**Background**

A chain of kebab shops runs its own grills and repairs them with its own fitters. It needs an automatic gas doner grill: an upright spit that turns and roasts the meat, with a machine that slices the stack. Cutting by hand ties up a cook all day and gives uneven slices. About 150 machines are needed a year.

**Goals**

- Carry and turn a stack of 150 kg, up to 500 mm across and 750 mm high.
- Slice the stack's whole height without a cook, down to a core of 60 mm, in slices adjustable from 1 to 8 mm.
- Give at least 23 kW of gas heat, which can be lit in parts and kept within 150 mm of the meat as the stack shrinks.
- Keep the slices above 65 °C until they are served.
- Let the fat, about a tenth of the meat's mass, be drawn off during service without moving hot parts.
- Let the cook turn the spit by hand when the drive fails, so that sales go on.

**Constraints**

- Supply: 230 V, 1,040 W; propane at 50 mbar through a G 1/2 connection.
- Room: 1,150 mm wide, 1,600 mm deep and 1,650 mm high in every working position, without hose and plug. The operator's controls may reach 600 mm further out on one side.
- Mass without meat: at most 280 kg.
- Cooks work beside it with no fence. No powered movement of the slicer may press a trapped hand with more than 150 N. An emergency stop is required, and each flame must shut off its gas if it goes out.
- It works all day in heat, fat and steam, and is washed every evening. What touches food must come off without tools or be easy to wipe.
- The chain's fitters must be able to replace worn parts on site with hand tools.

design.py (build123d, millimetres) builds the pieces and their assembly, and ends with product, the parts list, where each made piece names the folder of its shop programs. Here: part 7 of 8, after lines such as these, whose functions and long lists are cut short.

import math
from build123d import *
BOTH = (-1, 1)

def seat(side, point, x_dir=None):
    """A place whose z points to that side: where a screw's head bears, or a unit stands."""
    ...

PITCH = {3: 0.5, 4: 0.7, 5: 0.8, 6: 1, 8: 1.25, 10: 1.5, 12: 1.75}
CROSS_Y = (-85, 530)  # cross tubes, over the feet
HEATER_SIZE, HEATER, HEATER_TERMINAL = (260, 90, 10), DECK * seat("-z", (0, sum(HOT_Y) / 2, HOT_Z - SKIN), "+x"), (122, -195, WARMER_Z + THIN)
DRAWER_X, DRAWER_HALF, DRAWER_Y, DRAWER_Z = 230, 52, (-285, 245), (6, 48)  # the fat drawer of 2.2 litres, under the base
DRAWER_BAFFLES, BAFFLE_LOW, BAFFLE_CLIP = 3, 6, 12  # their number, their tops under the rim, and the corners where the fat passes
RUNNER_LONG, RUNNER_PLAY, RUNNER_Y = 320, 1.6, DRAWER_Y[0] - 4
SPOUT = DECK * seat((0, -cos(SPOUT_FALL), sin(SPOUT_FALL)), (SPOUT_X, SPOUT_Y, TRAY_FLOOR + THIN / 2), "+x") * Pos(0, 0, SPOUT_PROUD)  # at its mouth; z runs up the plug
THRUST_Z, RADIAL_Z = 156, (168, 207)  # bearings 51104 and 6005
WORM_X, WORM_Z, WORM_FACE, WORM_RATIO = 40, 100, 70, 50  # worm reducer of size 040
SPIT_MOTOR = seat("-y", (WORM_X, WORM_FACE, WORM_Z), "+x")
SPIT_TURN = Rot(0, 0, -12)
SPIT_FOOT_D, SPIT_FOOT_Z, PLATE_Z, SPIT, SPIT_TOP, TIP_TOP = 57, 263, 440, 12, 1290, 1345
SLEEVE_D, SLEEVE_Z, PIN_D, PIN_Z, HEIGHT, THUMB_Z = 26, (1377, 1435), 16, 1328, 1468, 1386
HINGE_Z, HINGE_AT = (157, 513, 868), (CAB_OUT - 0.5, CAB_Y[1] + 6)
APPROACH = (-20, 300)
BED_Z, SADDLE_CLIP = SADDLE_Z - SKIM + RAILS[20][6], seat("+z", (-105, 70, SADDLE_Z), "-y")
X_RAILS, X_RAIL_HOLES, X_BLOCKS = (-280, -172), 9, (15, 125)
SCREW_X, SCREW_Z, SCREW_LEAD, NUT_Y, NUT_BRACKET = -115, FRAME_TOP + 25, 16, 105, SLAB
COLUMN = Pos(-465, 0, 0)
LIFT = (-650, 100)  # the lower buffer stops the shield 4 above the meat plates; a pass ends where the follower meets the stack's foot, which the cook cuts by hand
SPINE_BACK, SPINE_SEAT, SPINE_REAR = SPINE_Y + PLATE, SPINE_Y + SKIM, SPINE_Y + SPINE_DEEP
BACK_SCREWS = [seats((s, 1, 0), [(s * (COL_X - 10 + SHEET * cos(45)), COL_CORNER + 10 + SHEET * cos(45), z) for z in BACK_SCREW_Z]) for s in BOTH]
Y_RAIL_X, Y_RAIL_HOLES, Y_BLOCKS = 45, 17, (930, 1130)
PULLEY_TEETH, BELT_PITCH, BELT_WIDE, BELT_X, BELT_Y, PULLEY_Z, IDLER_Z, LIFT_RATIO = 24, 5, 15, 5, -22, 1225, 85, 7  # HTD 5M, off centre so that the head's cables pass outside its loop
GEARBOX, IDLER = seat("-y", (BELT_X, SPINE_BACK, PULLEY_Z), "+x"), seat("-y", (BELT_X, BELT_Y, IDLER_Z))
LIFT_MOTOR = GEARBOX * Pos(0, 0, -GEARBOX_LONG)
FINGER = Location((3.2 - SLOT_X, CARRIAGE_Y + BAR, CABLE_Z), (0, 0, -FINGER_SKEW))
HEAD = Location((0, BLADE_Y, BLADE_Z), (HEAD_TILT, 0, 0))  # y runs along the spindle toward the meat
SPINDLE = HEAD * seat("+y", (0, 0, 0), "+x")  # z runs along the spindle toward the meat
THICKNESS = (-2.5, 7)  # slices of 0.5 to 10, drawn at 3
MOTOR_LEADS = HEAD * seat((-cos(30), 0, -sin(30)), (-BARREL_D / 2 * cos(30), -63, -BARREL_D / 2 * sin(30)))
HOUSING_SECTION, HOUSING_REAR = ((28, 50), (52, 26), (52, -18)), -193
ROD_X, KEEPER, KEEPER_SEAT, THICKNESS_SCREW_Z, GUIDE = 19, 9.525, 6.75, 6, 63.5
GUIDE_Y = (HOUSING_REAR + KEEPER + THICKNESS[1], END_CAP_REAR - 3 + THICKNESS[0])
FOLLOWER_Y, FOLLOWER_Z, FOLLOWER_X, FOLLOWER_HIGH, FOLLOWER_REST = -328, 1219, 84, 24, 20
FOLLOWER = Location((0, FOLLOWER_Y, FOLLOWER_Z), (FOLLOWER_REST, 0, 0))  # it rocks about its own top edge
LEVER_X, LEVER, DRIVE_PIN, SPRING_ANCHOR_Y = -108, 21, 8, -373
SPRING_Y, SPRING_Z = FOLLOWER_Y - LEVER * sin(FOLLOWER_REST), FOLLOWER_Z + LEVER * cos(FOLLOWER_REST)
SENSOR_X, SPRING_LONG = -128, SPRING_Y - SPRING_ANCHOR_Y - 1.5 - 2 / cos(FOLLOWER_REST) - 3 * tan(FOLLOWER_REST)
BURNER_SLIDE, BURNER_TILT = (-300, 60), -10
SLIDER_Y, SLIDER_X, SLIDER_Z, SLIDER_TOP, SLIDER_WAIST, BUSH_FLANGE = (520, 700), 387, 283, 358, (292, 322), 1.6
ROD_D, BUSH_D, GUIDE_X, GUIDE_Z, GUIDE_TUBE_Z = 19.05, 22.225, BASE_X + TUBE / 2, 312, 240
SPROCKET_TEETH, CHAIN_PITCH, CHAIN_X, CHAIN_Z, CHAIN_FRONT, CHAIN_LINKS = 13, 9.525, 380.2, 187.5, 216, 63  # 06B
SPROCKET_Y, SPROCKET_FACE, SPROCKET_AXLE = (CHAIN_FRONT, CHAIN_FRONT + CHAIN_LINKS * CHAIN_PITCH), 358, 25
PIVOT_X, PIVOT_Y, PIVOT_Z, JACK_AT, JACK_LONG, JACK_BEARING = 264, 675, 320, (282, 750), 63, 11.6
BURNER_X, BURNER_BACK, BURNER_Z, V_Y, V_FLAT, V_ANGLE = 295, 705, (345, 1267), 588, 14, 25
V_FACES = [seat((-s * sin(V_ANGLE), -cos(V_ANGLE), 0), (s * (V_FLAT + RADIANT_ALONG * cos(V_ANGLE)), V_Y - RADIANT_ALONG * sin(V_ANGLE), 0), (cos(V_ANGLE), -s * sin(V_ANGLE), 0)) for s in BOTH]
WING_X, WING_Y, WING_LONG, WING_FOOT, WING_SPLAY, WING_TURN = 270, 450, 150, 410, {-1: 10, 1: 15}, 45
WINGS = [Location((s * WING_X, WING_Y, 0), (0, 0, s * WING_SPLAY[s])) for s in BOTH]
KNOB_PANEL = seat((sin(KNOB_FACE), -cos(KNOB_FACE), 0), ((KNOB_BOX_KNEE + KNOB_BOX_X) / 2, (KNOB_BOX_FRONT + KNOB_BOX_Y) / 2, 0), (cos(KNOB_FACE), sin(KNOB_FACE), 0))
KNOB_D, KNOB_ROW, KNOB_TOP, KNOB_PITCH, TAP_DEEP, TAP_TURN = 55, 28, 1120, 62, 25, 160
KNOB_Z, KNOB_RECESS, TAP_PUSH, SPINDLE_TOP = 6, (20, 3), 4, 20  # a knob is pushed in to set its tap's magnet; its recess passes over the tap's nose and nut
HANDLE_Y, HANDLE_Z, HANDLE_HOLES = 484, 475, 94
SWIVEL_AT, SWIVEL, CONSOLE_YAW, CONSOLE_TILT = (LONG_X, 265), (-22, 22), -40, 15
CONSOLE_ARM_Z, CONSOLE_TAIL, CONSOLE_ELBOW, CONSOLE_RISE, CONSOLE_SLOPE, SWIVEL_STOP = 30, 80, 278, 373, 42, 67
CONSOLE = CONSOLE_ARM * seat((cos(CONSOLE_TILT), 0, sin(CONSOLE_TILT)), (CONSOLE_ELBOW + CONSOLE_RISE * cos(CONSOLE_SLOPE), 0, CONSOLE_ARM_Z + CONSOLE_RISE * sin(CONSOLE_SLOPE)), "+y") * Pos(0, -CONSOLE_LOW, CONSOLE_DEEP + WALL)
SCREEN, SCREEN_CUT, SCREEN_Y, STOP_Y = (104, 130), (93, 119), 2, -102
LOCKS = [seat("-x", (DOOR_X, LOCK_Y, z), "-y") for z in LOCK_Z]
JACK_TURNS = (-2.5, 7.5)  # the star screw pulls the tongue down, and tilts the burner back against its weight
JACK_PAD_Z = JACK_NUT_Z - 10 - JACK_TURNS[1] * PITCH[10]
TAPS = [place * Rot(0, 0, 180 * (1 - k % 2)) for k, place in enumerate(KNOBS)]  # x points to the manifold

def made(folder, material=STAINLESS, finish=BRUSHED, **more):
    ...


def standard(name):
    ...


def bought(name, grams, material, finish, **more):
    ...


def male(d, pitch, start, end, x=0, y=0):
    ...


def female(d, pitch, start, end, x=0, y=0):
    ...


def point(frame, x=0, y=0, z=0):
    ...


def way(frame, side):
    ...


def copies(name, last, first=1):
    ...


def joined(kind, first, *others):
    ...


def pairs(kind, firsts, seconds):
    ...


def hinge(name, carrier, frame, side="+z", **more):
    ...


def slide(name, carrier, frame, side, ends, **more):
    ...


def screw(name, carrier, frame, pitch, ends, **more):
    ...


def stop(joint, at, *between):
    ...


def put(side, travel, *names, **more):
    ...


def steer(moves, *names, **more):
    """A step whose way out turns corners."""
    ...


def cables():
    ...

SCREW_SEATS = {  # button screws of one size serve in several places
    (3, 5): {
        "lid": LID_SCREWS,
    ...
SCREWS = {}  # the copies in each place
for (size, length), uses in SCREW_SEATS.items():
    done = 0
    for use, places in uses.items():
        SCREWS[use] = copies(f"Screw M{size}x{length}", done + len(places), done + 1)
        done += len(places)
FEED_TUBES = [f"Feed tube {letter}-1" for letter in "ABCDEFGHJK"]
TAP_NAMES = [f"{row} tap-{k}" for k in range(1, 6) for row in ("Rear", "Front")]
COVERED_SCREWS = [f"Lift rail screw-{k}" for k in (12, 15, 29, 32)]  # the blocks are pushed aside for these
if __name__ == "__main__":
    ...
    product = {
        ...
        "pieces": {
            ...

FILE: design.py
            "Handle": bought("bridge handle 94, M6 inserts", 70, "bakelite", "black plastic", threads=[female(6, 1, 0, 12, 0, s * HANDLE_HOLES / 2) for s in BOTH]),
            "Left wing": made("left_wing"),
            "Right wing": made("right_wing"),
            "Wing pivot": bought("shoulder screw 5 x 2.3, M4", 2, "stainless steel", "stainless steel", threads=[male(4, 0.7, 0, -7)]),
            "Wing washer": standard("DIN137 M5"),
            # console
            "Swivel plate": made("swivel_plate"),
            "Upper friction washer": bought("nylon washer 25 x 36 x 3", 2, "PA6", "black plastic"),
            "Lower friction washer": bought("wave spring washer 25 x 36, 300 N at a height of 1", 2, "spring steel", "stainless steel"),
            "Console arm": made("console_arm"),
            "Swivel sleeve": made("swivel_sleeve"),
            "Swivel stop": bought("dowel pin ISO 2338 12 x 50, stainless", 45, "stainless steel 304", "stainless steel"),
            "Console riser": made("console_riser"),
            "Console back": made("console_back"),
            "Visor top": made("visor_top"),

            "Visor side": made("visor_side"),
            "Console face": made("console_face"),
            "Console side": made("console_side"),
            "Console grommet": bought("NBR grommet 10 in 14, for a wall of 2", 1, "rubber NBR", "black rubber"),
            "Screen case": bought("touch screen terminal 4.3 inch, 24 V 5 W, RS-485", 280, "ABS", "black plastic"),
            "Screen glass": bought("touch screen terminal 4.3 inch, 24 V 5 W, RS-485", 20, "glass", "grey plastic"),
            "Legend plate": bought("legend plate for a button of 22", 2, "aluminium", "aluminium"),
            "Stop body": bought("emergency stop button 22, latching, two NC contacts", 45, "PA6", "black plastic", threads=[male(22, 1.5, 0, -13)]),
            "Stop head": bought("emergency stop button 22, latching, two NC contacts", 15, "PA6", "#d42020 plastic"),
            "Stop nut": bought("panel nut M22 x 1.5", 3, "PA6", "black plastic", threads=[female(22, 1.5, 0, 5)]),
            **{f"Screw M{size}x{length}": standard(f"ISO7380 M{size}x{length}") for size, length in SCREW_SEATS},
        },
        "bodies": {
            "frame": [],
            "spit": [
                "Thrust ring-1", *copies("Spit bearing inner ring", 2), "Worm wheel-1", "Spit shaft-1", "Spit key-1", "Shaft washer-1", *SCREWS["shaft"], "Hub-1", "Hub pin-1", "Hub cap-1",
                *copies("Cap set screw", 2), *copies("Drive ball", 2), "Centre ball-1", "Spit foot-1", "Plate seat-1", "Spit bar-1", "Spit tip-1", "Large meat plate-1", "Small meat plate-1",
                "Meat-1",
            ],
            "spit rotor": ["Worm-1", "Spit rotor-1"],
            "holder pin": ["Holder pin-1", "Guide bush-5"],
            "thumb screw": ["Thumb screw-1"],
            "door": [
                *copies("Door leaf", 3), *SCREWS["door leaf"], *copies("Nut M4", 6), "Door-1", "Door gasket-1", SCREWS["door earth"][0], "Earth lug-4", "Nut M6-4", "Fan plate-1",
                *SCREWS["fan plate"], "Door filter-1", *copies("Fan spacer", 4), "Door fan-1", "Finger guard-1", *SCREWS["door fan"], *copies("Lock barrel", 2),
                *copies("Lock nut", 2),
            ],
            "lower lock": ["Lock plug-1", "Lock tongue-1", "Tongue screw-1"],
            "upper lock": ["Lock plug-2", "Lock tongue-2", "Tongue screw-2"],
            "approach screw": ["Ball screw-1", "Screw lock nut-1", "Coupling-1", *copies("Coupling screw", 2), "Approach rotor-1"],
            "column": [
                "Saddle-1", "Chain lug-1", "Drag chain end-2", *SCREWS["moving end"], "Spine-1", "Torque tube-1", "Spine tie-1", *copies("Cleat", 2), "Column head-1",
                *copies("Approach block", 4), *copies("Saddle screw", 16), "Large clip-1", SCREWS["clip"][0], "Clinch nut M4-15", SCREWS["intake"][0], "Nut bracket-1",
                "Nut bracket foot-1", *copies("Cap screw M6x25", 8, 5), "Ball nut-1", *copies("Ball nut screw", 4), *copies("Lift rail", 2), *copies("Lift rail screw", 34),
                *copies("Buffer", 4, 3), *copies("Nut M6", 6, 5), "Small clip-1", SCREWS["clip"][1], "Home switch-2", *copies("Switch nut", 4, 3), "Gearbox case-1",
                *SCREWS["gearbox"], "Lift motor-1", *copies("Lift motor screw", 4), "Idler axle-1", "Idler washer-1", "Idler nut-1", "Belt-1", "Left shell-1", "Right shell-1",
                *SCREWS["shell"], "Middle strip-1", "Intake roof-1", *copies("Intake cheek", 2), "Column back-1", "Motor hood-1", *copies("Hood cheek", 2), *SCREWS["strip"],
                *copies("Slot lip", 4), *copies("Clinch nut M4", 57, 36), *SCREWS["back"], "Column cap-1", *SCREWS["column cap"], "Fan-1", "Fan filter-1",
                *copies("Fan spacer", 8, 5), "Grille-1", *SCREWS["hood fan"], *copies("Nut M4", 10, 7),
            ],
            "lift pulley": ["Gearbox output-1", "Pulley-1"],
            "lift rotor": ["Gearbox input-1", "Lift rotor-1"],
            "idler": ["Idler-1"],
            "lift": [
                "Lift carriage-1", "Cable finger-1", "Notched blade-1", "Bracket blade-1", "Bracket web-1", "Bracket lid-1", "Arm-1", "Fan box-1", "Fan bulkhead-1", "Fan box end-1",
                "Crossbar-1", "Crossbar flange-1", "Sensor box-1", "Sensor plate-1", "Yoke-1", "Cradle-1", "Cradle end-1", "Shield-1", "Right shield cheek-1", "Left shield cheek-1",
                *copies("Shield screw", 2), *copies("Lift block", 4), *copies("Carriage washer", 16), *copies("Carriage screw", 16), "Small clip-2", SCREWS["clip"][2], "Belt clamp-1",
                *copies("Clamp screw", 2), *copies("Clamp plate", 2), *copies("Clamp plate screw", 8),
                "Fan-2", "Fan filter-2", *copies("Fan spacer", 12, 9), "Grille-2", *SCREWS["head fan"], "Head junction-1", SCREWS["junction"][0],
                "Sensor lid-1", *SCREWS["lid"], "Angle sensor-1", *copies("Sensor nut", 2), "Follower bush-1", *copies("Stop pin", 3), "Spring anchor-1", "Yoke grommet-1", "Air duct-1",
                "Follower spring-1", "Pull pin body-1", "Pull pin nut-1", "Pull pin-1", "Guide block-1", *SCREWS["guide"], *copies("Guide bush", 4),
            ],
            "follower": ["Follower-1", *copies("Follower ear", 2), "Follower shaft-1", "Drive pin-1", "Follower spacer-1", "Lever-1", "Sensor magnet-1"],
            "knife slide": [
                "Motor housing-1", "Housing end-1", "Keeper-1", *copies("Keeper screw", 2), *copies("Guide rod", 2), "Thickness washer-1", "Motor barrel-1", "Motor end cap-1",
                *copies("End cap screw", 4), "Knife stator-1", "Front bearing outer ring-1", "Rear bearing outer ring-1", "Bearing spring-1", "Motor gland-1", "Knife seal-1", "Guard-1",
                *copies("Clinch nut M4", 61, 58), *SCREWS["guard"], "Blade cover-1", *copies("Cover knurled screw", 2), *copies("Cap screw M4x6", 2),
                "Lock lug-1", "Cover switch-1", *copies("Switch nut", 6, 5), "Magnet-1",
            ],
            "thickness screw": ["Thickness screw-1"],
            "knife": ["Knife rotor-1", "Front bearing inner ring-1", "Rear bearing inner ring-1", "Knife spindle-1", "Blade carrier-1", "Carrier screw-1", "Drive dog-1", "Blade-1", "Blade screw-1"],
            "front sprocket": ["Sprocket-1"],
            "rear sprocket": ["Sprocket-2"],
            "burner carriage": ["Front beam-1", "Rear beam-1", "Left carriage side-1", "Right carriage side-1", *copies("Pivot bar", 2), "Jack pad-1", *copies("Carriage bush", 4), "Chain link-1"],
            "burner": [
                "Burner bottom-1", "Burner face-1", "Burner top-1", "Left burner side-1", "Right burner side-1", "Centre strip-1", *copies("Radiant bar", 10), "Knob panel-1",
                "Knob box lid-1", "Knob box floor-1", *copies("Burner lug", 2), "Jack tongue-1", *copies("Radiant stud", 20), "Manifold-1", "Manifold head-1", "Manifold foot-1",
                "Earth stud-3", "Earth lug-3", "Nut M6-3", *SCREWS["manifold"], "Gas inlet-1", *copies("Pivot screw", 2), *copies("Radiant", 10), *copies("Plaque", 10),
                *copies("Nut M4", 30, 11), *copies("Jet", 10), *copies("Rear tap", 5), *copies("Front tap", 5), "Feed tube A-1", "Feed tube B-1", "Feed tube C-1", "Feed tube D-1",
                "Feed tube E-1", "Feed tube F-1", "Feed tube G-1", "Feed tube H-1", "Feed tube J-1", "Feed tube K-1", "Burner back-1", *copies("Clinch nut M4", 68, 62),
                *SCREWS["side"], "Clinch nut M4-84", *SCREWS["lid port"], *copies("Clinch nut M4", 71, 69), *SCREWS["burner back"], *copies("Gland", 3, 2), *copies("Gland nut", 3, 2), "Socket-1", *copies("Clinch nut M3", 6, 3),
                *SCREWS["socket"], "Handle-1", *SCREWS["handle"], *copies("Wing pivot", 4), *copies("Wing washer", 4), *copies("Cap screw M4x6", 4, 3), *copies("Nut M4", 36, 31),
                "Manifold shelf-1", *SCREWS["shelf"], *copies("Thermocouple", 10), *copies("Thermocouple nut", 10), *copies("Tap lock nut", 10), *copies("Tap panel nut", 10),
            ],
            "jack screw": ["Jack screw-1", "Jack ring-1", *copies("Jack nut", 2)],
            "jack seat": ["Jack seat-1"],
            "left wing": ["Left wing-1"],
            "right wing": ["Right wing-1"],
            "console": [
                "Console arm-1", "Swivel sleeve-1", "Swivel stop-1", "Console riser-1", "Console back-1", "Visor top-1", *copies("Visor side", 2), "Console face-1",
                *copies("Console side", 2), "Console grommet-1", *copies("Clinch nut M4", 75, 72), *SCREWS["console"], "Screen case-1", "Screen glass-1", "Legend plate-1",
                "Stop body-1", "Stop nut-1",
            ],
            "stop button": ["Stop head-1"],
            "fat drawer": ["Fat drawer-1", *copies("Drawer side", 2), *copies("Drawer baffle", DRAWER_BAFFLES)],
            "drain plug": ["Drain plug-1"],
            **{f"knob {k}": [f"Tap plug-{k}", f"Knob-{k}"] for k in range(1, 11)},
        },
        # The screws of the head, the slides and the pivots go in with thread locker, and the gas threads with sealant; screws that a hand sets stay dry.
        "joins": [
            *joined("weld", "Cross tube-1", *copies("Frame boss", 2), "Frame boss-5", "Left long tube-1", "Right long tube-1", *copies("Foot plate", 2), "Right side-1", "Left side-1", "Bulkhead-1", "Bed-1"),
            *joined("weld", "Cross tube-2", *copies("Frame boss", 4, 3), "Frame boss-6", "Left long tube-1", "Right long tube-1", *copies("Foot plate", 4, 3), "Right side-1", "Left side-1", "Bed-1"),
            *joined("weld", "Left long tube-1", "Left side-1", "Bed-1"),
            *joined("weld", "Right long tube-1", "Swivel post-1", "Swivel stay-1", "Quadrant-1", "Right side-1"),
            *joined("weld", "Right side-1", "Side lip-2", "Front panel-1", "Bulkhead-1", *copies("Bearer", 3), "Bridge-1", "Right guide tube-1", "Guide ear-3"),
            *joined("weld", "Left side-1", "Side lip-1", "Front panel-1", "Bulkhead-1", *copies("Bearer", 3), "Bridge-1", "Duct-1", "Left guide tube-1", "Guide ear-1", *copies("Cabinet boss", 3)),
            *joined("weld", "Left guide tube-1", *copies("Guide ear", 2), "Cabinet boss-2", "Cabinet boss-4"),
            *joined("weld", "Right guide tube-1", *copies("Guide ear", 4, 3), "Front sprocket bracket-1", "Rear sprocket bracket-1"),
            *joined("weld", "Rear sprocket bracket-1", "Chain guard-1"),
            *joined("weld", "Warmer box-1", *copies("Warmer end", 2), "Warmer frame-1", "Earth stud-1", "Heater stud-3"),
            *joined("weld", "Warmer frame-1", *copies("Warmer end", 2)),
            *joined("weld", "Front panel-1", "Hot plate-1", *copies("Hot plate end", 2), *copies("Drawer runner", 2)),
            *joined("weld", "Hot plate-1", *copies("Hot plate end", 2), *copies("Heater stud", 2)),
            *joined("weld", "Deck-1", *copies("Deck rib", 2), "Deck strip-1", *copies("Deck dam", 2), "Deck collar-1"),
            *joined("weld", "Deck rib-1", "Deck strip-1"),
            *joined("weld", "Deck rib-2", "Deck strip-1"),
            *joined("weld", "Tray-1", "Right tray end-1", "Left tray end-1", "Front flare-1", "Spout-1", *copies("Tray stop", 2)),
            *joined("weld", "Fat drawer-1", *copies("Drawer side", 2), *copies("Drawer baffle", DRAWER_BAFFLES)),
            *joined("weld", "Right tray end-1", "Front flare-1", "Side flare-1"),
            *joined("weld", "Left tray end-1", "Front flare-1"),
            *joined("weld", "Spit foot-1", "Plate seat-1", "Spit bar-1"),
            *joined("weld", "Spit bar-1", "Spit tip-1"),
            *joined("weld", "Post-1", "Top slope-1", *copies("Post spacer", 2)),
            *pairs("weld", copies("Post spacer", 2), copies("Post stay", 2)),
            *joined("weld", "Top slope-1", "Top beam-1"),
            *joined("weld", "Top beam-1", "Top arm cap-1", "Holder pad-1"),
            *joined("weld", "Holder pad-1", *copies("Holder stud", 4)),
            *joined("weld", "Holder plate-1", "Holder sleeve-1"),
            *joined("weld", "Cabinet wall-1", "Cabinet roof-1", "Cabinet floor-1", "Doubler-1", *copies("Corner pad", 3), *copies("Lintel", 2), *copies("Long rim", 2), "Earth stud-2"),
            *pairs("weld", copies("Lintel", 2), ["Cabinet floor-1", "Cabinet roof-1"]),
            *pairs("weld", copies("Lintel", 2), copies("Short rim", 2)),
            *pairs("weld", copies("Long rim", 2) * 2, sorted(copies("Short rim", 2) * 2)),
            *joined("weld", "Cabinet floor-1", "Baffle-1"),
            *joined("weld", "Saddle-1", "Chain lug-1", "Spine-1", "Torque tube-1", *copies("Cleat", 2)),
            *joined("weld", "Spine-1", "Torque tube-1", "Spine tie-1", *copies("Cleat", 2), "Column head-1"),
            *joined("weld", "Torque tube-1", "Spine tie-1"),
            *joined("weld", "Nut bracket-1", "Nut bracket foot-1"),
            *joined("weld", "Middle strip-1", "Intake roof-1"),
            *joined("weld", "Intake roof-1", *copies("Intake cheek", 2)),
            *joined("weld", "Column back-1", "Motor hood-1", *copies("Hood cheek", 2)),
            *joined("weld", "Motor hood-1", *copies("Hood cheek", 2)),
            *joined("weld", "Lift carriage-1", "Cable finger-1", "Notched blade-1", "Bracket blade-1"),
            *joined("weld", "Notched blade-1", "Bracket web-1", "Bracket lid-1", "Arm-1"),
            *joined("weld", "Bracket blade-1", "Bracket web-1", "Bracket lid-1", "Arm-1"),
            *joined("weld", "Arm-1", "Fan box-1"),
            *joined("weld", "Fan box-1", "Fan bulkhead-1", "Fan box end-1"),
            *joined("weld", "Fan box end-1", "Crossbar-1"),
            *joined("weld", "Crossbar-1", "Crossbar flange-1"),
            *joined("weld", "Crossbar flange-1", "Sensor box-1"),
            *joined("weld", "Sensor box-1", "Sensor plate-1", "Yoke-1"),
            *joined("weld", "Yoke-1", "Air duct-1", "Cradle-1"),
            *joined("weld", "Cradle-1", "Cradle end-1"),
            *joined("weld", "Shield-1", "Right shield cheek-1", "Left shield cheek-1"),
            *joined("weld", "Follower-1", *copies("Follower ear", 2)),
            *joined("weld", "Motor housing-1", "Housing end-1"),
            *joined("weld", "Guard-1", "Lock lug-1"),
            *joined("weld", "Front beam-1", "Left carriage side-1", "Right carriage side-1", *copies("Pivot bar", 2)),
            *joined("weld", "Rear beam-1", "Left carriage side-1", "Right carriage side-1", *copies("Pivot bar", 2), "Jack pad-1"),
            *joined("weld", "Burner bottom-1", "Burner face-1", "Left burner side-1", "Right burner side-1", *copies("Burner lug", 2), "Jack tongue-1"),
            *joined("weld", "Burner face-1", "Burner top-1", "Left burner side-1", "Right burner side-1", "Centre strip-1", *copies("Radiant bar", 10)),
            *joined("weld", "Burner top-1", "Left burner side-1", "Right burner side-1", "Knob box lid-1"),
            *joined("weld", "Right burner side-1", "Knob panel-1", "Knob box lid-1", "Knob box floor-1"),
            *joined("weld", "Knob panel-1", "Knob box lid-1", "Knob box floor-1", "Manifold shelf-1"),
            *joined("weld", "Knob box floor-1", "Earth stud-3"),
            *joined("weld", "Burner lug-2", "Jack tongue-1"),
            *joined("weld", "Manifold-1", "Manifold head-1", "Manifold foot-1"),
            *joined("weld", "Console arm-1", "Swivel sleeve-1", "Swivel stop-1", "Console riser-1"),
            *joined("weld", "Console riser-1", "Console back-1"),
            *joined("weld", "Console back-1", "Visor top-1", *copies("Visor side", 2)),
            *joined("weld", "Visor top-1", *copies("Visor side", 2)),
            *joined("weld", "Console face-1", *copies("Console side", 2)),
            *joined("press", "Rear panel-1", *copies("Clinch nut M4", 4)),
            *joined("press", "Left side-1", *copies("Clinch nut M4", 10, 5)),
            *joined("press", "Front panel-1", *copies("Clinch nut M4", 14, 11)),
            *joined("press", "Intake roof-1", "Clinch nut M4-15"),
            *joined("press", "Mounting plate-1", *copies("Clinch nut M4", 29, 16)),
            *joined("press", "Cabinet wall-1", *copies("Clinch nut M3", 2), *copies("Clinch nut M4", 35, 30), *copies("Clinch nut M4", 83, 76)),
            *joined("press", "Left shell-1", *copies("Clinch nut M4", 46, 36)),
            *joined("press", "Right shell-1", *copies("Clinch nut M4", 57, 47)),
            *joined("press", "Guard-1", *copies("Clinch nut M4", 61, 58)),
            *joined("press", "Burner face-1", *copies("Radiant stud", 20)),
            *joined("press", "Left burner side-1", *copies("Clinch nut M4", 68, 62)),
            *joined("press", "Knob panel-1", *copies("Clinch nut M4", 71, 69), *copies("Clinch nut M3", 6, 3)),
            *joined("press", "Knob box lid-1", "Clinch nut M4-84"),
            *joined("press", "Console face-1", *copies("Clinch nut M4", 75, 72)),
            *joined("snap", "Service cover-1", "Blanking plug-1"),
            *joined("rests", "Deck-1", "Bearer-1", "Bearer-2"),
            *joined("rests", "Tray-1", "Bearer-3", "Hot plate-1"),
            *pairs("rests", copies("Strainer", 2), ["Tray-1"] * 2),
            *joined("press", "Spit housing-1", "Spit seal-1", *copies("Spit bearing outer ring", 2)),
            *joined("press", "Spit shaft-1", "Thrust ring-1", "Spit key-1", *copies("Spit bearing inner ring", 2)),
            *joined("press", "Hub-1", "Hub pin-1"),
            *joined("press", "Hub cap-1", "Centre ball-1"),
            *pairs("rests", copies("Drive ball", 2), ["Hub-1"] * 2),
            *joined("rests", "Spit foot-1", *copies("Drive ball", 2)),
            *joined("rests", "Large meat plate-1", "Spit foot-1"),
            *joined("rests", "Small meat plate-1", "Large meat plate-1"),
            *joined("press", "Holder pin-1", "Guide bush-5"),
            *joined("press", "Cabinet wall-1", *copies("Plate standoff", 4)),
            *joined("glue", "Door-1", "Door gasket-1"),
            *joined("glue", "Warmer frame-1", "Warmer gasket-1"),
            *joined("press", "Pulley-1", "Gearbox output-1"),
            *pairs("glue", copies("Slot lip", 4), ["Left shell-1", "Middle strip-1", "Middle strip-1", "Right shell-1"]),
            *joined("press", "Yoke-1", "Follower bush-1", "Spring anchor-1"),
            *joined("glue", "Yoke-1", *copies("Stop pin", 3)),
            *joined("press", "Yoke-1", "Yoke grommet-1"),
            *joined("press", "Follower shaft-1", "Lever-1"),
            *joined("glue", "Follower shaft-1", "Drive pin-1", "Sensor magnet-1"),
            *joined("press", "Guide block-1", *copies("Guide bush", 4)),
            *joined("press", "Motor barrel-1", "Knife seal-1", "Front bearing outer ring-1"),
            *joined("glue", "Motor barrel-1", "Knife stator-1"),
            *joined("press", "Knife spindle-1", "Front bearing inner ring-1", "Rear bearing inner ring-1"),
            *joined("glue", "Knife spindle-1", "Knife rotor-1"),
            *joined("press", "Blade carrier-1", "Drive dog-1"),
            *joined("glue", "Blade cover-1", "Magnet-1"),
            *joined("press", "Right carriage side-1", "Chain link-1"),
            *pairs("press", copies("Carriage bush", 4), ["Front beam-1", "Rear beam-1"] * 2),
            *pairs("press", copies("Knob", 10), copies("Tap plug", 10)),
            *pairs("crimp", FEED_TUBES, TAP_NAMES),
            *pairs("crimp", FEED_TUBES, [f"Jet-{k + side}" for k in range(1, 6) for side in (0, 5)]),
            *joined("snap", "Console arm-1", "Console grommet-1"),
            *joined("snap", "Console face-1", "Screen case-1"),
        ],
        "joints": [
            hinge("spit", "frame", Pos(0, 0, RADIAL_Z[1])),
            hinge("spit rotor", "frame", SPIT_MOTOR),
            slide("approach", "frame", Pos(X_RAILS[0], X_BLOCKS[0], BED_Z), "+y", APPROACH, moves="column"),
            hinge("approach screw", "frame", Pos(SCREW_X, CROSS_Y[1], SCREW_Z), "+y"),
            slide("lift", "column", COLUMN * Pos(Y_RAIL_X, SPINE_SEAT, Y_BLOCKS[0]), "+z", LIFT),
            hinge("lift pulley", "column", COLUMN * GEARBOX),
            hinge("lift rotor", "column", COLUMN * LIFT_MOTOR),
            hinge("idler", "column", COLUMN * IDLER),
            hinge("follower", "lift", FOLLOWER, "+x", range=[-2 * FOLLOWER_REST, 0]),
            slide("thickness", "lift", SPINDLE * Pos(0, 0, GUIDE_Y[1]), "+z", THICKNESS, moves="knife slide"),
            hinge("thickness screw", "knife slide", HEAD * Pos(0, HOUSING_REAR, THICKNESS_SCREW_Z), "+y", range=[360 * end for end in THICKNESS], holds_by=["Thickness washer-1", "Thickness screw-1"]),  # set by a key; the screen only sets the feed
            hinge("knife", "knife slide", SPINDLE),
            slide("burner slide", "frame", Pos(GUIDE_X, SLIDER_Y[0], GUIDE_Z), "+y", BURNER_SLIDE, moves="burner carriage", holds_by=["Sprocket washer-1", "Sprocket-1"]),
            *[hinge(f"{end} sprocket", "frame", Pos(CHAIN_X, y, CHAIN_Z), "+x") for end, y in zip(("front", "rear"), SPROCKET_Y)],
            hinge("burner tilt", "burner carriage", Pos(0, PIVOT_Y, PIVOT_Z), "+x", range=[BURNER_TILT, 0], moves="burner"),
            screw("jack screw", "burner carriage", seat("-z", (*JACK_AT, JACK_PAD_Z)), PITCH[10], [360 * turns for turns in JACK_TURNS]),
            hinge("jack seat", "jack screw", Pos(*JACK_AT, BURNER_Z[0] + JACK_BEARING / 2)),
            hinge("left wing", "burner", WINGS[0] * Pos(0, 0, BURNER_Z[1]), range=[0, WING_TURN], holds_by=["Wing washer-1", "Left wing-1"]),
            hinge("right wing", "burner", WINGS[1] * Pos(0, 0, BURNER_Z[1]), "-z", range=[0, WING_TURN], holds_by=["Wing washer-2", "Right wing-1"]),
            *[hinge(f"knob {k + 1}", "burner", tap, type="turn-slide", range={"slide": [-TAP_PUSH, 0], "turn": [0, TAP_TURN]}, holds_by=[f"Tap plug-{k + 1}", TAP_NAMES[k]]) for k, tap in enumerate(TAPS)],
            hinge("lower lock", "door", LOCKS[0], range=[0, 90], holds_by=["Lock plug-1", "Lock barrel-1"]),
            hinge("upper lock", "door", LOCKS[1], range=[0, 90], holds_by=["Lock plug-2", "Lock barrel-2"]),
            hinge("door", "frame", Pos(*HINGE_AT, HINGE_Z[1]), "-z", range=[0, 180], after={"lower lock": 90, "upper lock": 90}, holds_by="hand"),
            screw("thumb screw", "frame", seat("+x", (0, 0, THUMB_Z)), PITCH[5], (0, 8 * 360), comes_out=True),
            slide("holder pin", "frame", Pos(0, 0, THUMB_Z), "+z", (0, 110), after={"thumb screw": 360}, comes_out=True, holds_by=["Thumb screw-1", "Holder pin-1"]),
            hinge("console", "frame", Pos(*SWIVEL_AT, CONSOLE_ARM_Z), range=list(SWIVEL), holds_by=["Lower friction washer-1", "Console arm-1"]),
            slide("stop button", "console", CONSOLE * Pos(0, STOP_Y, 0), "-z", (0, 5), holds_by=["Stop head-1", "Stop body-1"]),
            slide("fat drawer", "frame", Pos(DRAWER_X, 0, DRAWER_Z[0]), "-y", (0, DRAWER_Y[1] - RUNNER_Y), comes_out=True),
            slide("drain plug", "frame", SPOUT, "+z", (0, 180), comes_out=True),  # until it is clear of the tray
        ],
        "stops": [
            stop("approach", APPROACH[0], "Approach block-1", "Buffer-1"),
            stop("approach", APPROACH[1], "Approach block-2", "Buffer-2"),
            stop("lift", LIFT[0], "Lift block-3", "Buffer-3"),
            stop("lift", LIFT[1], "Lift block-4", "Buffer-4"),
            stop("follower", 0, "Follower ear-1", "Stop pin-3"),
            stop("follower", -2 * FOLLOWER_REST, "Lever-1", "Stop pin-2"),
            stop("thickness", THICKNESS[0], "End cap screw-3", "Guide block-1"),
            stop("thickness", THICKNESS[1], "Keeper-1", "Guide block-1"),
            stop("burner slide", BURNER_SLIDE[0], "Carriage bush-1", "Guide ear-1"),
            stop("burner slide", BURNER_SLIDE[1], "Carriage bush-2", "Guide ear-2"),
            *[stop(f"{side} wing", end, f"{side.title()} wing-1", f"Cap screw M4x6-{k}") for k, side in ((3, "left"), (4, "right")) for end in (0, WING_TURN)],
            stop("burner tilt", 0, "Burner bottom-1", "Front beam-1"),
            stop("jack screw", 360 * JACK_TURNS[0], "Jack nut-1", "Jack tongue-1"),
            stop("jack screw", 360 * JACK_TURNS[1], "Jack nut-2", "Jack pad-1"),
            stop("door", 180, "Door leaf-1", "Fixed leaf-1"),
            stop("fat drawer", 0, "Fat drawer-1", "Drawer runner-1"),
            stop("drain plug", 0, "Drain plug-1", "Spout-1"),
            *[stop(f"knob {k}.slide", end, f"Tap plug-{k}", name) for k, name in enumerate(TAP_NAMES, 1) for end in (-TAP_PUSH, 0)],
            *[stop("console", end, "Swivel stop-1", "Quadrant-1") for end in SWIVEL],
        ],
        "couples": [
            {"follows": "spit rotor", "drive": "spit", "ratio": WORM_RATIO, "between": ["Worm-1", "Worm wheel-1"], "unit": True},
            {"follows": "approach screw", "drive": "approach", "ratio": -360 / SCREW_LEAD, "between": ["Ball screw-1", "Ball nut-1"], "unit": True},
            {"follows": "lift pulley", "drive": "lift", "ratio": 360 / (PULLEY_TEETH * BELT_PITCH), "between": ["Pulley-1", "Belt clamp-1"], "belt": "Belt-1"},
            {"follows": "lift rotor", "drive": "lift pulley", "ratio": LIFT_RATIO, "between": ["Gearbox input-1", "Gearbox output-1"], "unit": True},
            {"follows": "idler", "drive": "lift pulley", "between": ["Idler-1", "Pulley-1"], "belt": "Belt-1"},
            {"follows": "thickness", "drive": "thickness screw", "ratio": PITCH[6] / 360, "between": ["Guide block-1", "Thickness screw-1"]},
            {"follows": "front sprocket", "drive": "burner slide", "ratio": -360 / (SPROCKET_TEETH * CHAIN_PITCH), "between": ["Sprocket-1", "Chain link-1"], "belt": "Chain-1"},
            {"follows": "rear sprocket", "drive": "front sprocket", "between": ["Sprocket-2", "Sprocket-1"], "belt": "Chain-1"},
        ],
        "followers": [{"joint": "burner tilt", "between": ["Jack tongue-1", "Jack seat-1"], "toward": 1}],
        "springs": [{"copy": "Follower spring-1", "from": ["lift", [LEVER_X, SPRING_ANCHOR_Y + 1.5, SPRING_Z]], "to": ["follower", [LEVER_X, SPRING_ANCHOR_Y + 1.5 + SPRING_LONG, SPRING_Z]]}],
        "drives": [
            {"joint": "spit", "by": ["Spit motor-1", "Spit rotor-1"], "rated": 39, "peak": 60, "speed": 30},
            {"joint": "approach", "by": ["Approach motor-1", "Approach rotor-1"], "rated": 93, "peak": 117, "speed": 60},
            {"joint": "lift", "by": ["Lift motor-1", "Lift rotor-1"], "rated": 300, "peak": 450, "speed": 200, "brake": True},
            {"joint": "knife", "by": ["Knife stator-1", "Knife rotor-1"], "rated": 0.42, "peak": 1.3, "speed": 18000},
        ],
        "tools": [{"on": "Blade-1", "at": point(HEAD), "payload_kg": 2}, {"on": "Large meat plate-1", "at": [0, 0, PLATE_Z], "payload_kg": 150}],
        "carries": [{"on": ["Large meat plate-1"], "newtons": 1470}],
        # Mains, 230 V 6 A: inlet, two-pole breaker with residual current trip, filter, terminals; earth to the studs of cabinet, door, warmer and burner. From the terminals: the 24 V supply, the warmer's relay (heater 2.8 A, behind its thermostat and cut-out) and the socket.
        # Drive rail, 48 V 10.4 A and 15.6 A for 3 s: its supply lies behind the contactor, and feeds the drivers of the spit (4.2 A), the approach (set to 1.3 A), the lift (2.8 A) and the knife (3.2 A; 10 A, or 1.3 N m, for starting and braking).
        # The brake chopper on this rail takes the knife's 26 J and the sinking arm's work, and holds it under 54 V.
        # Logic rail, 24 V 4.5 A: main board, screen, safety relay, contactor's coil, lift brake (0.25 A), three fans, both home switches, the cover switch and the angle sensor.
        # The board sends step, direction and enable to each stepper driver, speed and brake to the knife's, and has outputs for the lift brake, the fans and the warmer's relay.
        # The encoders of approach and lift go to their drivers, which close the loop; a slide that is held back opens its driver's alarm contact. Both contacts lie in series on the board's J4, outside the safety relay's loop.
        # Start: with the stop button released and the cover on, the screen's start key pulses the safety relay's reset through J9; the contactor pulls in, and the board heeds the alarms from 1 s later, when the drivers are up.
        # On an alarm the board drops the lift brake, brakes the knife and takes the drivers' enable away; the column can then be pushed back by hand.
        # The board moves no slide while the angle sensor reads beyond the follower's rest (the follower is off), and stops the knife while its winding is over 110 C.
        # It starts the knife only when the follower is pressed back within 10 mm of the last cut, or where the cook has confirmed a new stack on the screen, and brakes it when the follower swings free.
        # Five cables run to the column: lift motor with its brake (from the board's J5), lift encoder, the knife's phases (3 x 0.75 mm2), lift switch with hood fan (J11), and the head's signals (15 x 0.14 mm2).
        # The head's signals end at the board's J6, which takes the angle sensor, the knife's thermistor and the head fan; from its plug, the Hall sensors' cores run on to the knife's driver, and the cover switch's to the safety relay.
        # The stop button's two contacts and the cover switch, and nothing else, open the safety relay. It drops the lift brake at once, and the board reads the same line and brakes the knife (0.13 s); after 0.5 s it drops the contactor.
        # A radiant is lit by hand, with its knob pushed in and turned a quarter; once hot, its thermocouple holds the tap's magnet, and the knob is let go.
        # The fat gathers in the tray's plugged gutter, and shows at the strainers' front when that is full. To let it off, the drawer is drawn half out, where it still lies under the spout and its level is seen; the plug is drawn, and pushed home before the drawer is taken away.
        "cables": cables(),
        "order": [
            {"put": ["Cross tube-1"]}, put("+z", 50, "Left long tube-1"), put("+z", 50, "Cross tube-2"), put("+z", 50, *copies("Frame boss", 6)), put("+z", 50, "Right long tube-1"),
            put("+z", 90, "Swivel post-1"), put("-z", 60, "Swivel stay-1"), put("+z", 50, "Quadrant-1"), put("-y", 50, *copies("Foot plate", 2)), put("+y", 50, *copies("Foot plate", 4, 3)),
            put("+z", 50, "Right side-1"),
            {"group": "left side", "steps": [
                {"put": ["Left side-1"]}, put("+x", 20, *copies("Clinch nut M4", 10, 5)),
            ]},
            put("-x", 10, "@left side"), put("+z", 190, *copies("Side lip", 2)),
            {"group": "front panel", "steps": [
                {"put": ["Front panel-1"]}, put("+z", 90, *copies("Clinch nut M4", 14, 11)), put("+z", 90, "Hot plate-1"), put("+z", 140, *copies("Hot plate end", 2)),
                put("-z", 140, *copies("Heater stud", 2)),
            ]},
            put("+z", 240, "@front panel"), put("-z", 60, *copies("Drawer runner", 2)), put("+z", 220, "Bulkhead-1"), put("+z", 200, *copies("Bearer", 3)), put("+z", 220, "Bed-1"), steer([("+y", 60), ("+z", 140)], "Bridge-1"),
            put("-x", 40, "Duct-1"), put("+z", 50, "Left guide tube-1"), put("+z", 50, "Right guide tube-1"), put("+z", 100, *copies("Guide ear", 4)), put("-y", 940, "Cabinet boss-1"),
            put("-x", 60, "Cabinet boss-2"), put("+y", 190, "Cabinet boss-3"), put("-x", 60, "Cabinet boss-4"), put("+y", 700, "Front sprocket bracket-1"),
            put("+y", 90, "Rear sprocket bracket-1"), put("+y", 80, "Chain guard-1"), put("-z", 40, *copies("Foot nut", 4)),
            put("-z", 90, "Foot-1", "Foot stem-1", "Foot-2", "Foot stem-2", "Foot-3", "Foot stem-3", "Foot-4", "Foot stem-4"),
            put("-z", 80, "Approach rail-1", *copies("Approach block", 2), "Approach rail-2", *copies("Approach block", 4, 3)),
            put("-z", 90, "Approach rail screw-1", *copies("Approach rail screw", 10, 5), *copies("Approach rail screw", 18, 14)),
            put("-z", 90, *copies("Approach rail screw", 4, 2), *copies("Approach rail screw", 13, 11), aside=dict.fromkeys(copies("Approach block", 4), [0, 240, 0])),
            put("-z", 90, *copies("Buffer", 2)), put("-z", 100, "Home switch-1"), put("-z", 80, "Switch nut-1"), steer([("+z", 20), ("+y", 920)], "Switch nut-2"),
            {"group": "ball screw", "steps": [
                {"put": ["Ball screw-1", "Ball nut-1"]},
                {"group": "nut bracket", "steps": [
                    {"put": ["Nut bracket-1"]}, put("+z", 110, "Nut bracket foot-1"),
                ]},
                put("-y", 260, "@nut bracket"), put("+y", 490, *copies("Ball nut screw", 4)), put("-y", 30, "Floating support-1"), put("+y", 60, "Fixed support-1"),
                put("+y", 40, "Screw lock nut-1"),
            ]},
            steer([("+y", 200), ("+z", 60), ("+y", 760)], "@ball screw"), steer([("+z", 76), ("+y", 5), ("+z", 190)], *copies("Support screw", 2)),
            put("+z", 260, *copies("Support screw", 4, 3)), put("+y", 330, "Coupling-1"), put("+y", 370, "Approach motor bracket-1"), put("-z", 70, *copies("Motor bracket screw", 2)),
            put("+y", 310, "Approach motor-1", "Approach rotor-1"), put("+y", 290, *copies("Approach motor screw", 4)), steer([("+x", 10), ("+z", 230)], *copies("Coupling screw", 2)),

            {"group": "spit cartridge", "steps": [
                {"put": ["Spit housing-1"]}, put("+z", 80, "Thrust seat-1", "Thrust ring-1"), put("+z", 180, "Spit shaft-1"),
                put("+z", 100, "Spit bearing outer ring-1", "Spit bearing inner ring-1"), put("+z", 90, "Bearing spacer-1"),
                put("+z", 60, "Spit bearing outer ring-2", "Spit bearing inner ring-2"), put("+z", 50, "Spit seal-1"), put(way(SPIT_TURN, "+x"), 60, "Spit key-1"),
            ]},
            put("+z", 290, "@spit cartridge"), put("-z", 160, "Worm case-1", "Worm wheel-1", "Worm-1"), put("+z", 210, *copies("Cap screw M6x25", 4)), put("-z", 70, "Shaft washer-1"),
            put("-z", 80, *SCREWS["shaft"]), steer([("+y", 45), ("-z", 160)], "Spit motor-1", "Spit rotor-1"), steer([("+y", 20), ("-z", 80)], "Spit motor screw-1"),
            put("+y", 820, "Spit motor screw-2"), steer([("+y", 20), ("-z", 80)], "Spit motor screw-3"), put("+y", 820, "Spit motor screw-4"),
            {"group": "rear panel", "steps": [
                {"put": ["Rear panel-1"]}, steer([("+x", 5), ("-y", 60)], *copies("Clinch nut M4", 2)), steer([("-x", 5), ("-y", 60)], *copies("Clinch nut M4", 4, 3)),
            ]},
            put("+z", 290, "@rear panel"), put("-x", 70, *SCREWS["rear"][:2]), put("+x", 70, *SCREWS["rear"][2:]), put("-x", 60, "Service cover-1"),
            put("-x", 70, *SCREWS["cover"]), put("-x", 60, "Blanking plug-1"), put(way(HEATER, "+z"), 190, "Heater-1"), put(way(HEATER, "+z"), 190, *copies("Heater nut", 2)),
            put(way(HEATER, "+z"), 190, "Thermostat-1"),
            {"group": "warmer", "steps": [
                {"put": ["Warmer box-1"]}, put("+z", 40, "Earth stud-1"), put("+z", 40, "Heater stud-3"), put("+z", 40, *copies("Warmer end", 2)), put("+z", 20, "Warmer frame-1"),
                put("+z", 40, "Earth lug-1"), put("+z", 40, "Nut M6-1"),
                put("+y", 20, "Warmer gland-1"), steer([("-y", 10), ("+z", 40)], "Warmer gland nut-1"), put("+z", 50, "Heater terminal-1"), put("+z", 50, "Heater nut-3"),
                put("+z", 20, "Warmer gasket-1"), put("+z", 20, *copies("Fan spacer", 16, 13)),
            ]},
            put("-z", 70, "@warmer"), put("-z", 70, *SCREWS["warmer"]),
            {"group": "column", "steps": [
                {"put": ["Saddle-1"]}, put("+z", 10, "Chain lug-1"), put("+z", 10, "Spine-1"), put("+y", 130, "Torque tube-1"), put("+y", 180, "Spine tie-1"),
                put("+z", 1280, *copies("Cleat", 2)), put("+z", 10, "Column head-1"), put("-z", 30, "Drag chain end-2"), put("-z", 30, *SCREWS["moving end"]),
                put("-y", 60, "Lift rail-1", *copies("Lift block", 2), "Lift rail-2", *copies("Lift block", 4, 3)),
                put("-y", 70, *[name for name in copies("Lift rail screw", 34) if name not in COVERED_SCREWS]),
                put("-y", 70, *COVERED_SCREWS, aside=dict.fromkeys(copies("Lift block", 4), [0, 0, -400])),
                put("-y", 70, *copies("Buffer", 4, 3)), put("+y", 210, *copies("Nut M6", 6, 5)), steer([("-x", 5), ("+y", 180)], "Small clip-1"),
                steer([("-x", 10), ("+y", 170)], SCREWS["clip"][1]), put("-y", 90, "Home switch-2"), put("-y", 60, "Switch nut-3"), put("+y", 210, "Switch nut-4"),
                put("+y", 240, "Gearbox case-1", "Gearbox output-1", "Gearbox input-1"), put("-y", 80, *SCREWS["gearbox"]), put("+y", 170, "Lift motor-1", "Lift rotor-1"),
                put("+y", 160, *copies("Lift motor screw", 4)),
                {"group": "belt", "steps": [
                    {"put": ["Pulley-1", "Idler-1", "Idler axle-1"]}, {"put": ["Belt-1"], "in_place": "threaded"}, put("-y", 40, "Belt clamp-1"), put("+x", 20, *copies("Clamp plate", 2)),
                    put("+x", 30, *copies("Clamp plate screw", 8)),
                ]},
                put("-y", 80, "@belt"), put("+y", 210, "Idler washer-1"),
                put("+y", 210, "Idler nut-1"),
                {"group": "arm", "steps": [
                    {"put": ["Lift carriage-1"]}, put("+z", 230, "Cable finger-1"), put("+z", 250, "Notched blade-1"), put("+z", 250, "Bracket blade-1"), put("+z", 250, "Bracket web-1"),
                    put("+z", 190, "Arm-1"), put("+z", 150, "Bracket lid-1"), put("+z", 80, "Fan box-1"), put("+x", 130, "Fan bulkhead-1"), put("+z", 90, "Fan box end-1"),
                    put("+z", 60, "Crossbar-1"), put("+z", 70, "Crossbar flange-1"), put("+z", 70, "Sensor box-1"), put("+z", 70, "Sensor plate-1"), put("+z", 70, "Yoke-1"),
                    put("+z", 70, "Air duct-1"), put("+z", 70, "Cradle-1"), put("-y", 20, "Cradle end-1"),
                    steer([("+x", 10), ("+z", 60)], "Follower bush-1"), steer([("-x", 5), ("+z", 50)], *copies("Stop pin", 2)), steer([("+x", 10), ("-z", 60)], "Stop pin-3"),
                    steer([("-x", 5), ("+z", 40)], "Spring anchor-1"), steer([("+x", 7), ("+z", 40)], "Yoke grommet-1"),
                    {"group": "follower shaft", "steps": [
                        {"put": ["Follower shaft-1"]}, put("+x", 20, "Drive pin-1"), put("-x", 20, "Sensor magnet-1"),
                    ]},
                    steer([("+x", 30), ("+z", 70)], "@follower shaft"), steer([("-x", 30), ("+z", 60)], "Follower spacer-1"), put(way(FOLLOWER, "+z"), 60, "Lever-1"),
                    steer([("-z", 36), ("-x", 10), ("+z", 80)], "Follower spring-1"), put("+z", 70, "Sensor nut-1"), steer([("-x", 5), ("+z", 70)], "Sensor nut-2"),
                    steer([("-x", 15), ("+z", 60)], "Angle sensor-1"), put("+z", 80, "Head junction-1"), put("+z", 80, SCREWS["junction"][0]), put("+z", 40, "Sensor lid-1"),
                    put("+y", 420, *SCREWS["lid"]), steer([("-x", 5), ("+z", 60)], "Pull pin nut-1"),
                    {"group": "follower", "steps": [
                        {"put": ["Follower-1"]}, put("+z", 50, *copies("Follower ear", 2)),
                    ]},
                    steer([("+x", 5.2), ("+y", 60)], "@follower"),
                    {"group": "shield", "steps": [
                        {"put": ["Shield-1"]}, put("+z", 170, "Right shield cheek-1"), put("+z", 260, "Left shield cheek-1"),
                    ]},
                    put("+x", 50, "Pull pin body-1", "Pull pin-1"), steer([(way(HEAD, "-y"), 40), ("-z", 450)], "@shield"), steer([("-y", 10), ("-z", 320)], *copies("Shield screw", 2)),
                    {"group": "knife", "steps": [
                        {"put": ["Motor barrel-1"]}, put(way(HEAD, "-y"), 90, "Front bearing outer ring-1", "Front bearing inner ring-1"), put(way(HEAD, "-y"), 80, "Knife stator-1"),
                        {"group": "spindle", "steps": [
                            {"put": ["Knife spindle-1"]}, put(way(HEAD, "-y"), 60, "Knife rotor-1"),
                        ]},
                        put(way(HEAD, "-y"), 110, "@spindle"), put(way(HEAD, "-y"), 40, "Rear bearing outer ring-1", "Rear bearing inner ring-1"),
                        {"group": "end cap", "steps": [
                            {"put": ["Motor end cap-1"]}, put(way(HEAD, "+y"), 30, "Bearing spring-1"), put(way(HEAD, "-y"), 110, *copies("Guide rod", 2)),
                        ]},
                        put(way(HEAD, "-y"), 40, "@end cap"), put(way(HEAD, "-y"), 110, *copies("End cap screw", 4)), put(way(MOTOR_LEADS, "+z"), 30, "Motor gland-1"),
                        put(way(HEAD, "+y"), 40, "Knife seal-1"),
                        {"group": "guard", "steps": [
                            {"put": ["Guard-1"]}, steer([("+x", 5), ("+z", 40)], "Clinch nut M4-58"), steer([("-x", 5), ("+z", 40)], "Clinch nut M4-59"),
                            steer([("+x", 5), ("-z", 50)], "Clinch nut M4-60"), steer([("-x", 5), ("-z", 50)], "Clinch nut M4-61"), put(way(HEAD, "+y"), 30, "Lock lug-1"),
                            put(way(HEAD, "-y"), 50, "Cover switch-1"), put(way(HEAD, "+y"), 30, "Switch nut-5"), put(way(HEAD, "-y"), 40, "Switch nut-6"),
                        ]},
                        put("+y", 60, "@guard"), put(way(HEAD, "+y"), 40, *SCREWS["guard"]),
                        {"group": "carrier", "steps": [
                            {"put": ["Blade carrier-1"]}, put(way(HEAD, "+y"), 20, "Drive dog-1"),
                        ]},
                        put(way(HEAD, "+y"), 30, "@carrier"), put("-x", 90, "Carrier screw-1"),
                        {"group": "guide", "steps": [
                            {"put": ["Guide block-1"]}, put(way(HEAD, "+y"), 100, *copies("Guide bush", 4)),
                        ]},
                        put(way(HEAD, "-y"), 110, "@guide"), put("-y", 20, "Keeper-1"), put(way(HEAD, "-y"), 20, "Thickness washer-1"), put(way(HEAD, "-y"), 50, "Thickness screw-1"),
                        {"group": "motor housing", "steps": [
                            {"put": ["Motor housing-1"]}, put("-y", 30, "Housing end-1"),
                        ]},
                        put("-y", 200, "@motor housing"), put(way(HEAD, "-y"), 50, *copies("Keeper screw", 2)),
                    ]},
                    put("+z", 160, "@knife"), put(way(HEAD, "-z"), 350, *SCREWS["guide"]), put("-x", 40, "Fan-2"), put("-x", 20, "Fan filter-2"),
                    put("-x", 20, *copies("Fan spacer", 12, 9)), put("-x", 10, "Grille-2"), put("-x", 50, *SCREWS["head fan"]),
                ]},
                put(way(FINGER, "-y"), 240, "@arm"), put("-y", 570, *copies("Carriage washer", 16)), put("-y", 580, *copies("Carriage screw", 16)), put("-y", 580, *copies("Clamp screw", 2)),
                put(way(FINGER, "-x"), 80, "Small clip-2"), put(way(FINGER, "-x"), 80, SCREWS["clip"][2]),
                {"group": "middle strip", "steps": [
                    {"put": ["Middle strip-1"]},
                    {"group": "intake roof", "steps": [
                        {"put": ["Intake roof-1"]}, put("+y", 50, "Clinch nut M4-15"), put("-y", 20, SCREWS["intake"][0]),
                    ]},
                    put("+z", 110, "@intake roof"), put("+z", 110, *copies("Intake cheek", 2)), put("+z", 1290, *copies("Slot lip", 3, 2)),
                ]},
                put("+z", 1360, "@middle strip"), put("-y", 560, *SCREWS["strip"]),
                {"group": "left shell", "steps": [
                    {"put": ["Left shell-1"]}, put(way(BACK_SCREWS[0][0], "-z"), 50, *copies("Clinch nut M4", 46, 36)), put("+z", 1290, "Slot lip-1"),
                ]},
                put("-x", 50, "@left shell"),
                {"group": "right shell", "steps": [
                    {"put": ["Right shell-1"]}, put(way(BACK_SCREWS[0][0], "-x"), 50, *copies("Clinch nut M4", 57, 47)), put("+z", 1290, "Slot lip-4"),
                ]},
                put("+x", 610, "@right shell"), put("-x", 20, *SCREWS["shell"][:3]), put("+x", 580, *SCREWS["shell"][3:]),
                {"group": "column back", "steps": [
                    {"put": ["Column back-1"]}, put("+z", 160, "Motor hood-1"), put("+z", 160, *copies("Hood cheek", 2)), steer([("+z", 5), ("-y", 110)], "Fan-1"),
                    put("+y", 90, "Fan filter-1"), put("-z", 1160, *copies("Fan spacer", 8, 5)), put("+y", 90, "Grille-1"), put("-z", 1190, *SCREWS["hood fan"]),
                    steer([("+z", 5), ("-y", 110)], *copies("Nut M4", 10, 7)),
                ]},
                put("+y", 70, "@column back"), put(way(BACK_SCREWS[0][0], "+z"), 40, *SCREWS["back"][:11]), put(way(BACK_SCREWS[0][0], "+x"), 160, *SCREWS["back"][11:]),
                put("+z", 70, "Column cap-1"), put("+z", 70, *SCREWS["column cap"]),
            ]},
            steer([("-z", 1), ("-x", 570)], "@column"), put("-z", 60, *copies("Saddle screw", 16)), put("-z", 60, *copies("Cap screw M6x25", 8, 5)), steer([("-y", 110), ("-z", 70)], "Large clip-1"),
            steer([("+z", 12), ("-y", 90), ("-z", 70)], SCREWS["clip"][0]),
            {"group": "trough", "steps": [
                {"put": ["Trough-1"]}, put("+z", 50, "Drag chain end-1"), put("+z", 50, *SCREWS["fixed end"]), put("-z", 20, *copies("Nut M4", 38, 37)),
            ]},
            put("-z", 70, "@trough"), put("-z", 70, *SCREWS["trough"]), put("+z", 1140, "Hub-1"), steer([(way(SPIT_TURN, "+y"), 45), ("+z", 1130)], "Hub pin-1"),
            put("+z", 1110, *copies("Drive ball", 2)),
            {"group": "hub cap", "steps": [
                {"put": ["Hub cap-1"]}, put("+z", 20, "Centre ball-1"),
            ]},
            put("+z", 1120, "@hub cap"), put(way(SPIT_TURN, "-y"), 610, "Cap set screw-1"), steer([(way(SPIT_TURN, "+y"), 10), ("+z", 1120)], "Cap set screw-2"),
            {"group": "deck", "steps": [
                {"put": ["Deck-1"]}, put("+z", 60, *copies("Deck rib", 2)), put("+z", 30, "Deck strip-1"), put("+z", 70, *copies("Deck dam", 2)), put("+z", 70, "Deck collar-1"),
            ]},
            put("+z", 1180, "@deck"), put("+x", 50, "Sprocket washer-1"), steer([("+x", 5), ("-z", 210)], "Sprocket washer-2"), put("+x", 50, "Sprocket-1"),
            steer([("+x", 5), ("-z", 220)], "Sprocket-2"), put("-z", 210, "Sprocket nut-1"), put("-x", 910, "Sprocket nut-2"), put("+x", 70, *copies("Sprocket axle", 2)),
            {"put": ["Chain-1"], "in_place": "threaded"},
            {"group": "burner carriage", "steps": [
                {"put": ["Front beam-1"]}, put("+z", 90, "Left carriage side-1"), put("+z", 90, "Rear beam-1"), put("+z", 170, "Right carriage side-1"),
                put("+z", 80, *copies("Pivot bar", 2)), put("+z", 80, "Jack pad-1"), put("-y", 20, "Carriage bush-1"), put("+y", 80, "Carriage bush-2"), put("-y", 30, "Carriage bush-3"),
                put("+y", 80, "Carriage bush-4"),
                {"group": "burner", "steps": [
                    {"put": ["Burner bottom-1"]},
                    {"group": "burner face", "steps": [
                        {"put": ["Burner face-1"]}, put(way(V_FACES[0], "+z"), 130, *copies("Radiant stud", 10)), put(way(V_FACES[1], "+z"), 130, *copies("Radiant stud", 20, 11)),
                    ]},
                    put("+z", 10, "@burner face"), put("+z", 10, "Burner top-1"),
                    {"group": "left burner side", "steps": [
                        {"put": ["Left burner side-1"]}, put("+x", 20, *copies("Clinch nut M4", 68, 62)),
                    ]},
                    put("+y", 260, "@left burner side"), put("-y", 280, "Right burner side-1"), put("-y", 160, "Centre strip-1"), put("-y", 160, *copies("Radiant bar", 10)),
                    {"group": "knob panel", "steps": [
                        {"put": ["Knob panel-1"]}, put("-x", 170, *copies("Clinch nut M4", 71, 69)), put(way(KNOB_PANEL, "-z"), 170, *copies("Clinch nut M3", 6, 3)),
                        put(way(KNOB_PANEL, "-z"), 170, "Manifold shelf-1"),
                    ]},
                    {"group": "knob box lid", "steps": [
                        {"put": ["Knob box lid-1"]}, put("-z", 20, "Clinch nut M4-84"), put("+z", 20, *SCREWS["lid port"]),
                    ]},
                    put("+z", 910, "@knob panel"), put("+z", 20, "@knob box lid"), put("-y", 280, "Knob box floor-1"), put("-y", 270, *copies("Burner lug", 2)),
                    put("-y", 340, "Jack tongue-1"), steer([("+z", 5), ("+y", 110)], "Earth stud-3"), steer([("+z", 15), ("+y", 110)], "Earth lug-3"),
                    steer([("+z", 15), ("+y", 110)], "Nut M6-3"), put("+x", 180, "Handle-1"), steer([("-x", 15), ("+y", 300)], *SCREWS["handle"]),
                    put("-x", 20, *SCREWS["side"]), steer([("+x", 10), ("+y", 80)], "Gland-3"), steer([("-x", 10), ("+y", 80)], "Gland nut-3"),
                    {"group": "manifold", "steps": [
                        {"put": ["Manifold-1"]}, put("+z", 10, "Manifold head-1"), put("-y", 70, "Manifold foot-1"),
                        *[{"group": f"tap {k}", "steps": [{"put": [name, f"Tap plug-{k}"]}, put(way(tap, "+x"), 20, f"Tap lock nut-{k}")]} for k, (name, tap) in enumerate(zip(TAP_NAMES, TAPS), 1)],
                        *[put(way(tap, "-x"), 90, f"@tap {k}") for k, tap in enumerate(TAPS, 1)],
                    ]},
                    steer([(way(KNOB_PANEL, "-z"), 40), ("+y", 230)], "@manifold"), put(way(KNOB_PANEL, "+z"), 110, *copies("Tap panel nut", 10)), put("+z", 20, *SCREWS["manifold"]),
                    steer([("-z", 60), ("+y", 200)], *SCREWS["shelf"]), steer([("-z", 35), ("+y", 200)], "Gas inlet-1"),
                    put(way(V_FACES[0], "+z"), 160, *copies("Thermocouple", 5)),
                    put(way(V_FACES[1], "+z"), 160, *copies("Thermocouple", 10, 6)), steer([(way(V_FACES[0], "-z"), 20), ("+y", 290)], *copies("Thermocouple nut", 5)),
                    steer([(way(V_FACES[1], "-z"), 20), ("+y", 290)], *copies("Thermocouple nut", 10, 6)),
                    steer([(way(V_FACES[0], "-z"), 5), ("+y", 290)], "Radiant-1", "Plaque-1", "Radiant-2", "Plaque-2", "Radiant-3", "Plaque-3", "Radiant-4", "Plaque-4", "Radiant-5", "Plaque-5"),
                    steer([(way(V_FACES[1], "-z"), 5), ("+y", 290)], "Radiant-6", "Plaque-6"),
                    put(way(V_FACES[1], "-z"), 330, "Radiant-7", "Plaque-7", "Radiant-8", "Plaque-8", "Radiant-9", "Plaque-9"),
                    steer([(way(V_FACES[1], "-z"), 5), ("+y", 290)], "Radiant-10", "Plaque-10"), put(way(V_FACES[0], "-z"), 290, *copies("Nut M4", 20, 11)),
                    put(way(V_FACES[1], "-z"), 300, *copies("Nut M4", 30, 21)), put("+y", 190, *copies("Jet", 10)), put("+y", 180, "Feed tube B-1"), put("+y", 180, "Feed tube D-1"),
                    put("+y", 180, "Feed tube F-1"), put("+y", 180, "Feed tube H-1"), put("+y", 180, "Feed tube K-1"), put("+y", 180, "Feed tube A-1"), put("+y", 180, "Feed tube C-1"),
                    put("+y", 180, "Feed tube E-1"), put("+y", 180, "Feed tube G-1"), put("+y", 180, "Feed tube J-1"), put(way(KNOB_PANEL, "+z"), 110, *copies("Knob", 10)),
                    put(way(KNOB_PANEL, "+z"), 90, "Socket-1"), put(way(KNOB_PANEL, "+z"), 70, *SCREWS["socket"]),
                    {"group": "burner back", "steps": [
                        {"put": ["Burner back-1"]}, put("+y", 20, "Gland-2"), put("-y", 40, "Gland nut-2"),
                    ]},
                    put("+y", 100, "@burner back"), put("-x", 20, *SCREWS["burner back"][:3]), put("+x", 20, *SCREWS["burner back"][3:]),
                    put("-z", 50, *copies("Wing washer", 2)), put("+z", 20, *copies("Wing washer", 4, 3)), put("-y", 50, "Left wing-1"), put("-y", 200, "Right wing-1"),
                    steer([("+z", 5), ("-y", 180)], *copies("Nut M4", 32, 31)), steer([("-z", 5), ("-y", 190)], *copies("Nut M4", 36, 33)), put("-z", 60, *copies("Wing pivot", 2)),
                    put("+z", 30, *copies("Wing pivot", 4, 3)), put("+z", 20, *copies("Cap screw M4x6", 4, 3)), put("+z", 990, "Jack seat-1", "Jack ring-1"),
                    put("+z", 990, "Jack screw-1"), put("-z", 50, "Jack nut-1"), put("-z", 40, "Jack nut-2"),
                ]},
                put("+z", 80, "@burner"), put("-x", 150, "Pivot screw-1"), put("+x", 220, "Pivot screw-2"), put("-y", 490, "Left rod-1"), put("-y", 660, "Right rod-1"),
            ]},
            put("+z", 1180, "@burner carriage"), put("-y", 850, SCREWS["rod"][0]), put("+y", 130, SCREWS["rod"][1]), put("-y", 740, SCREWS["rod"][2]), put("+y", 30, SCREWS["rod"][3]),
            put("+x", 110, "Chain link-1"),
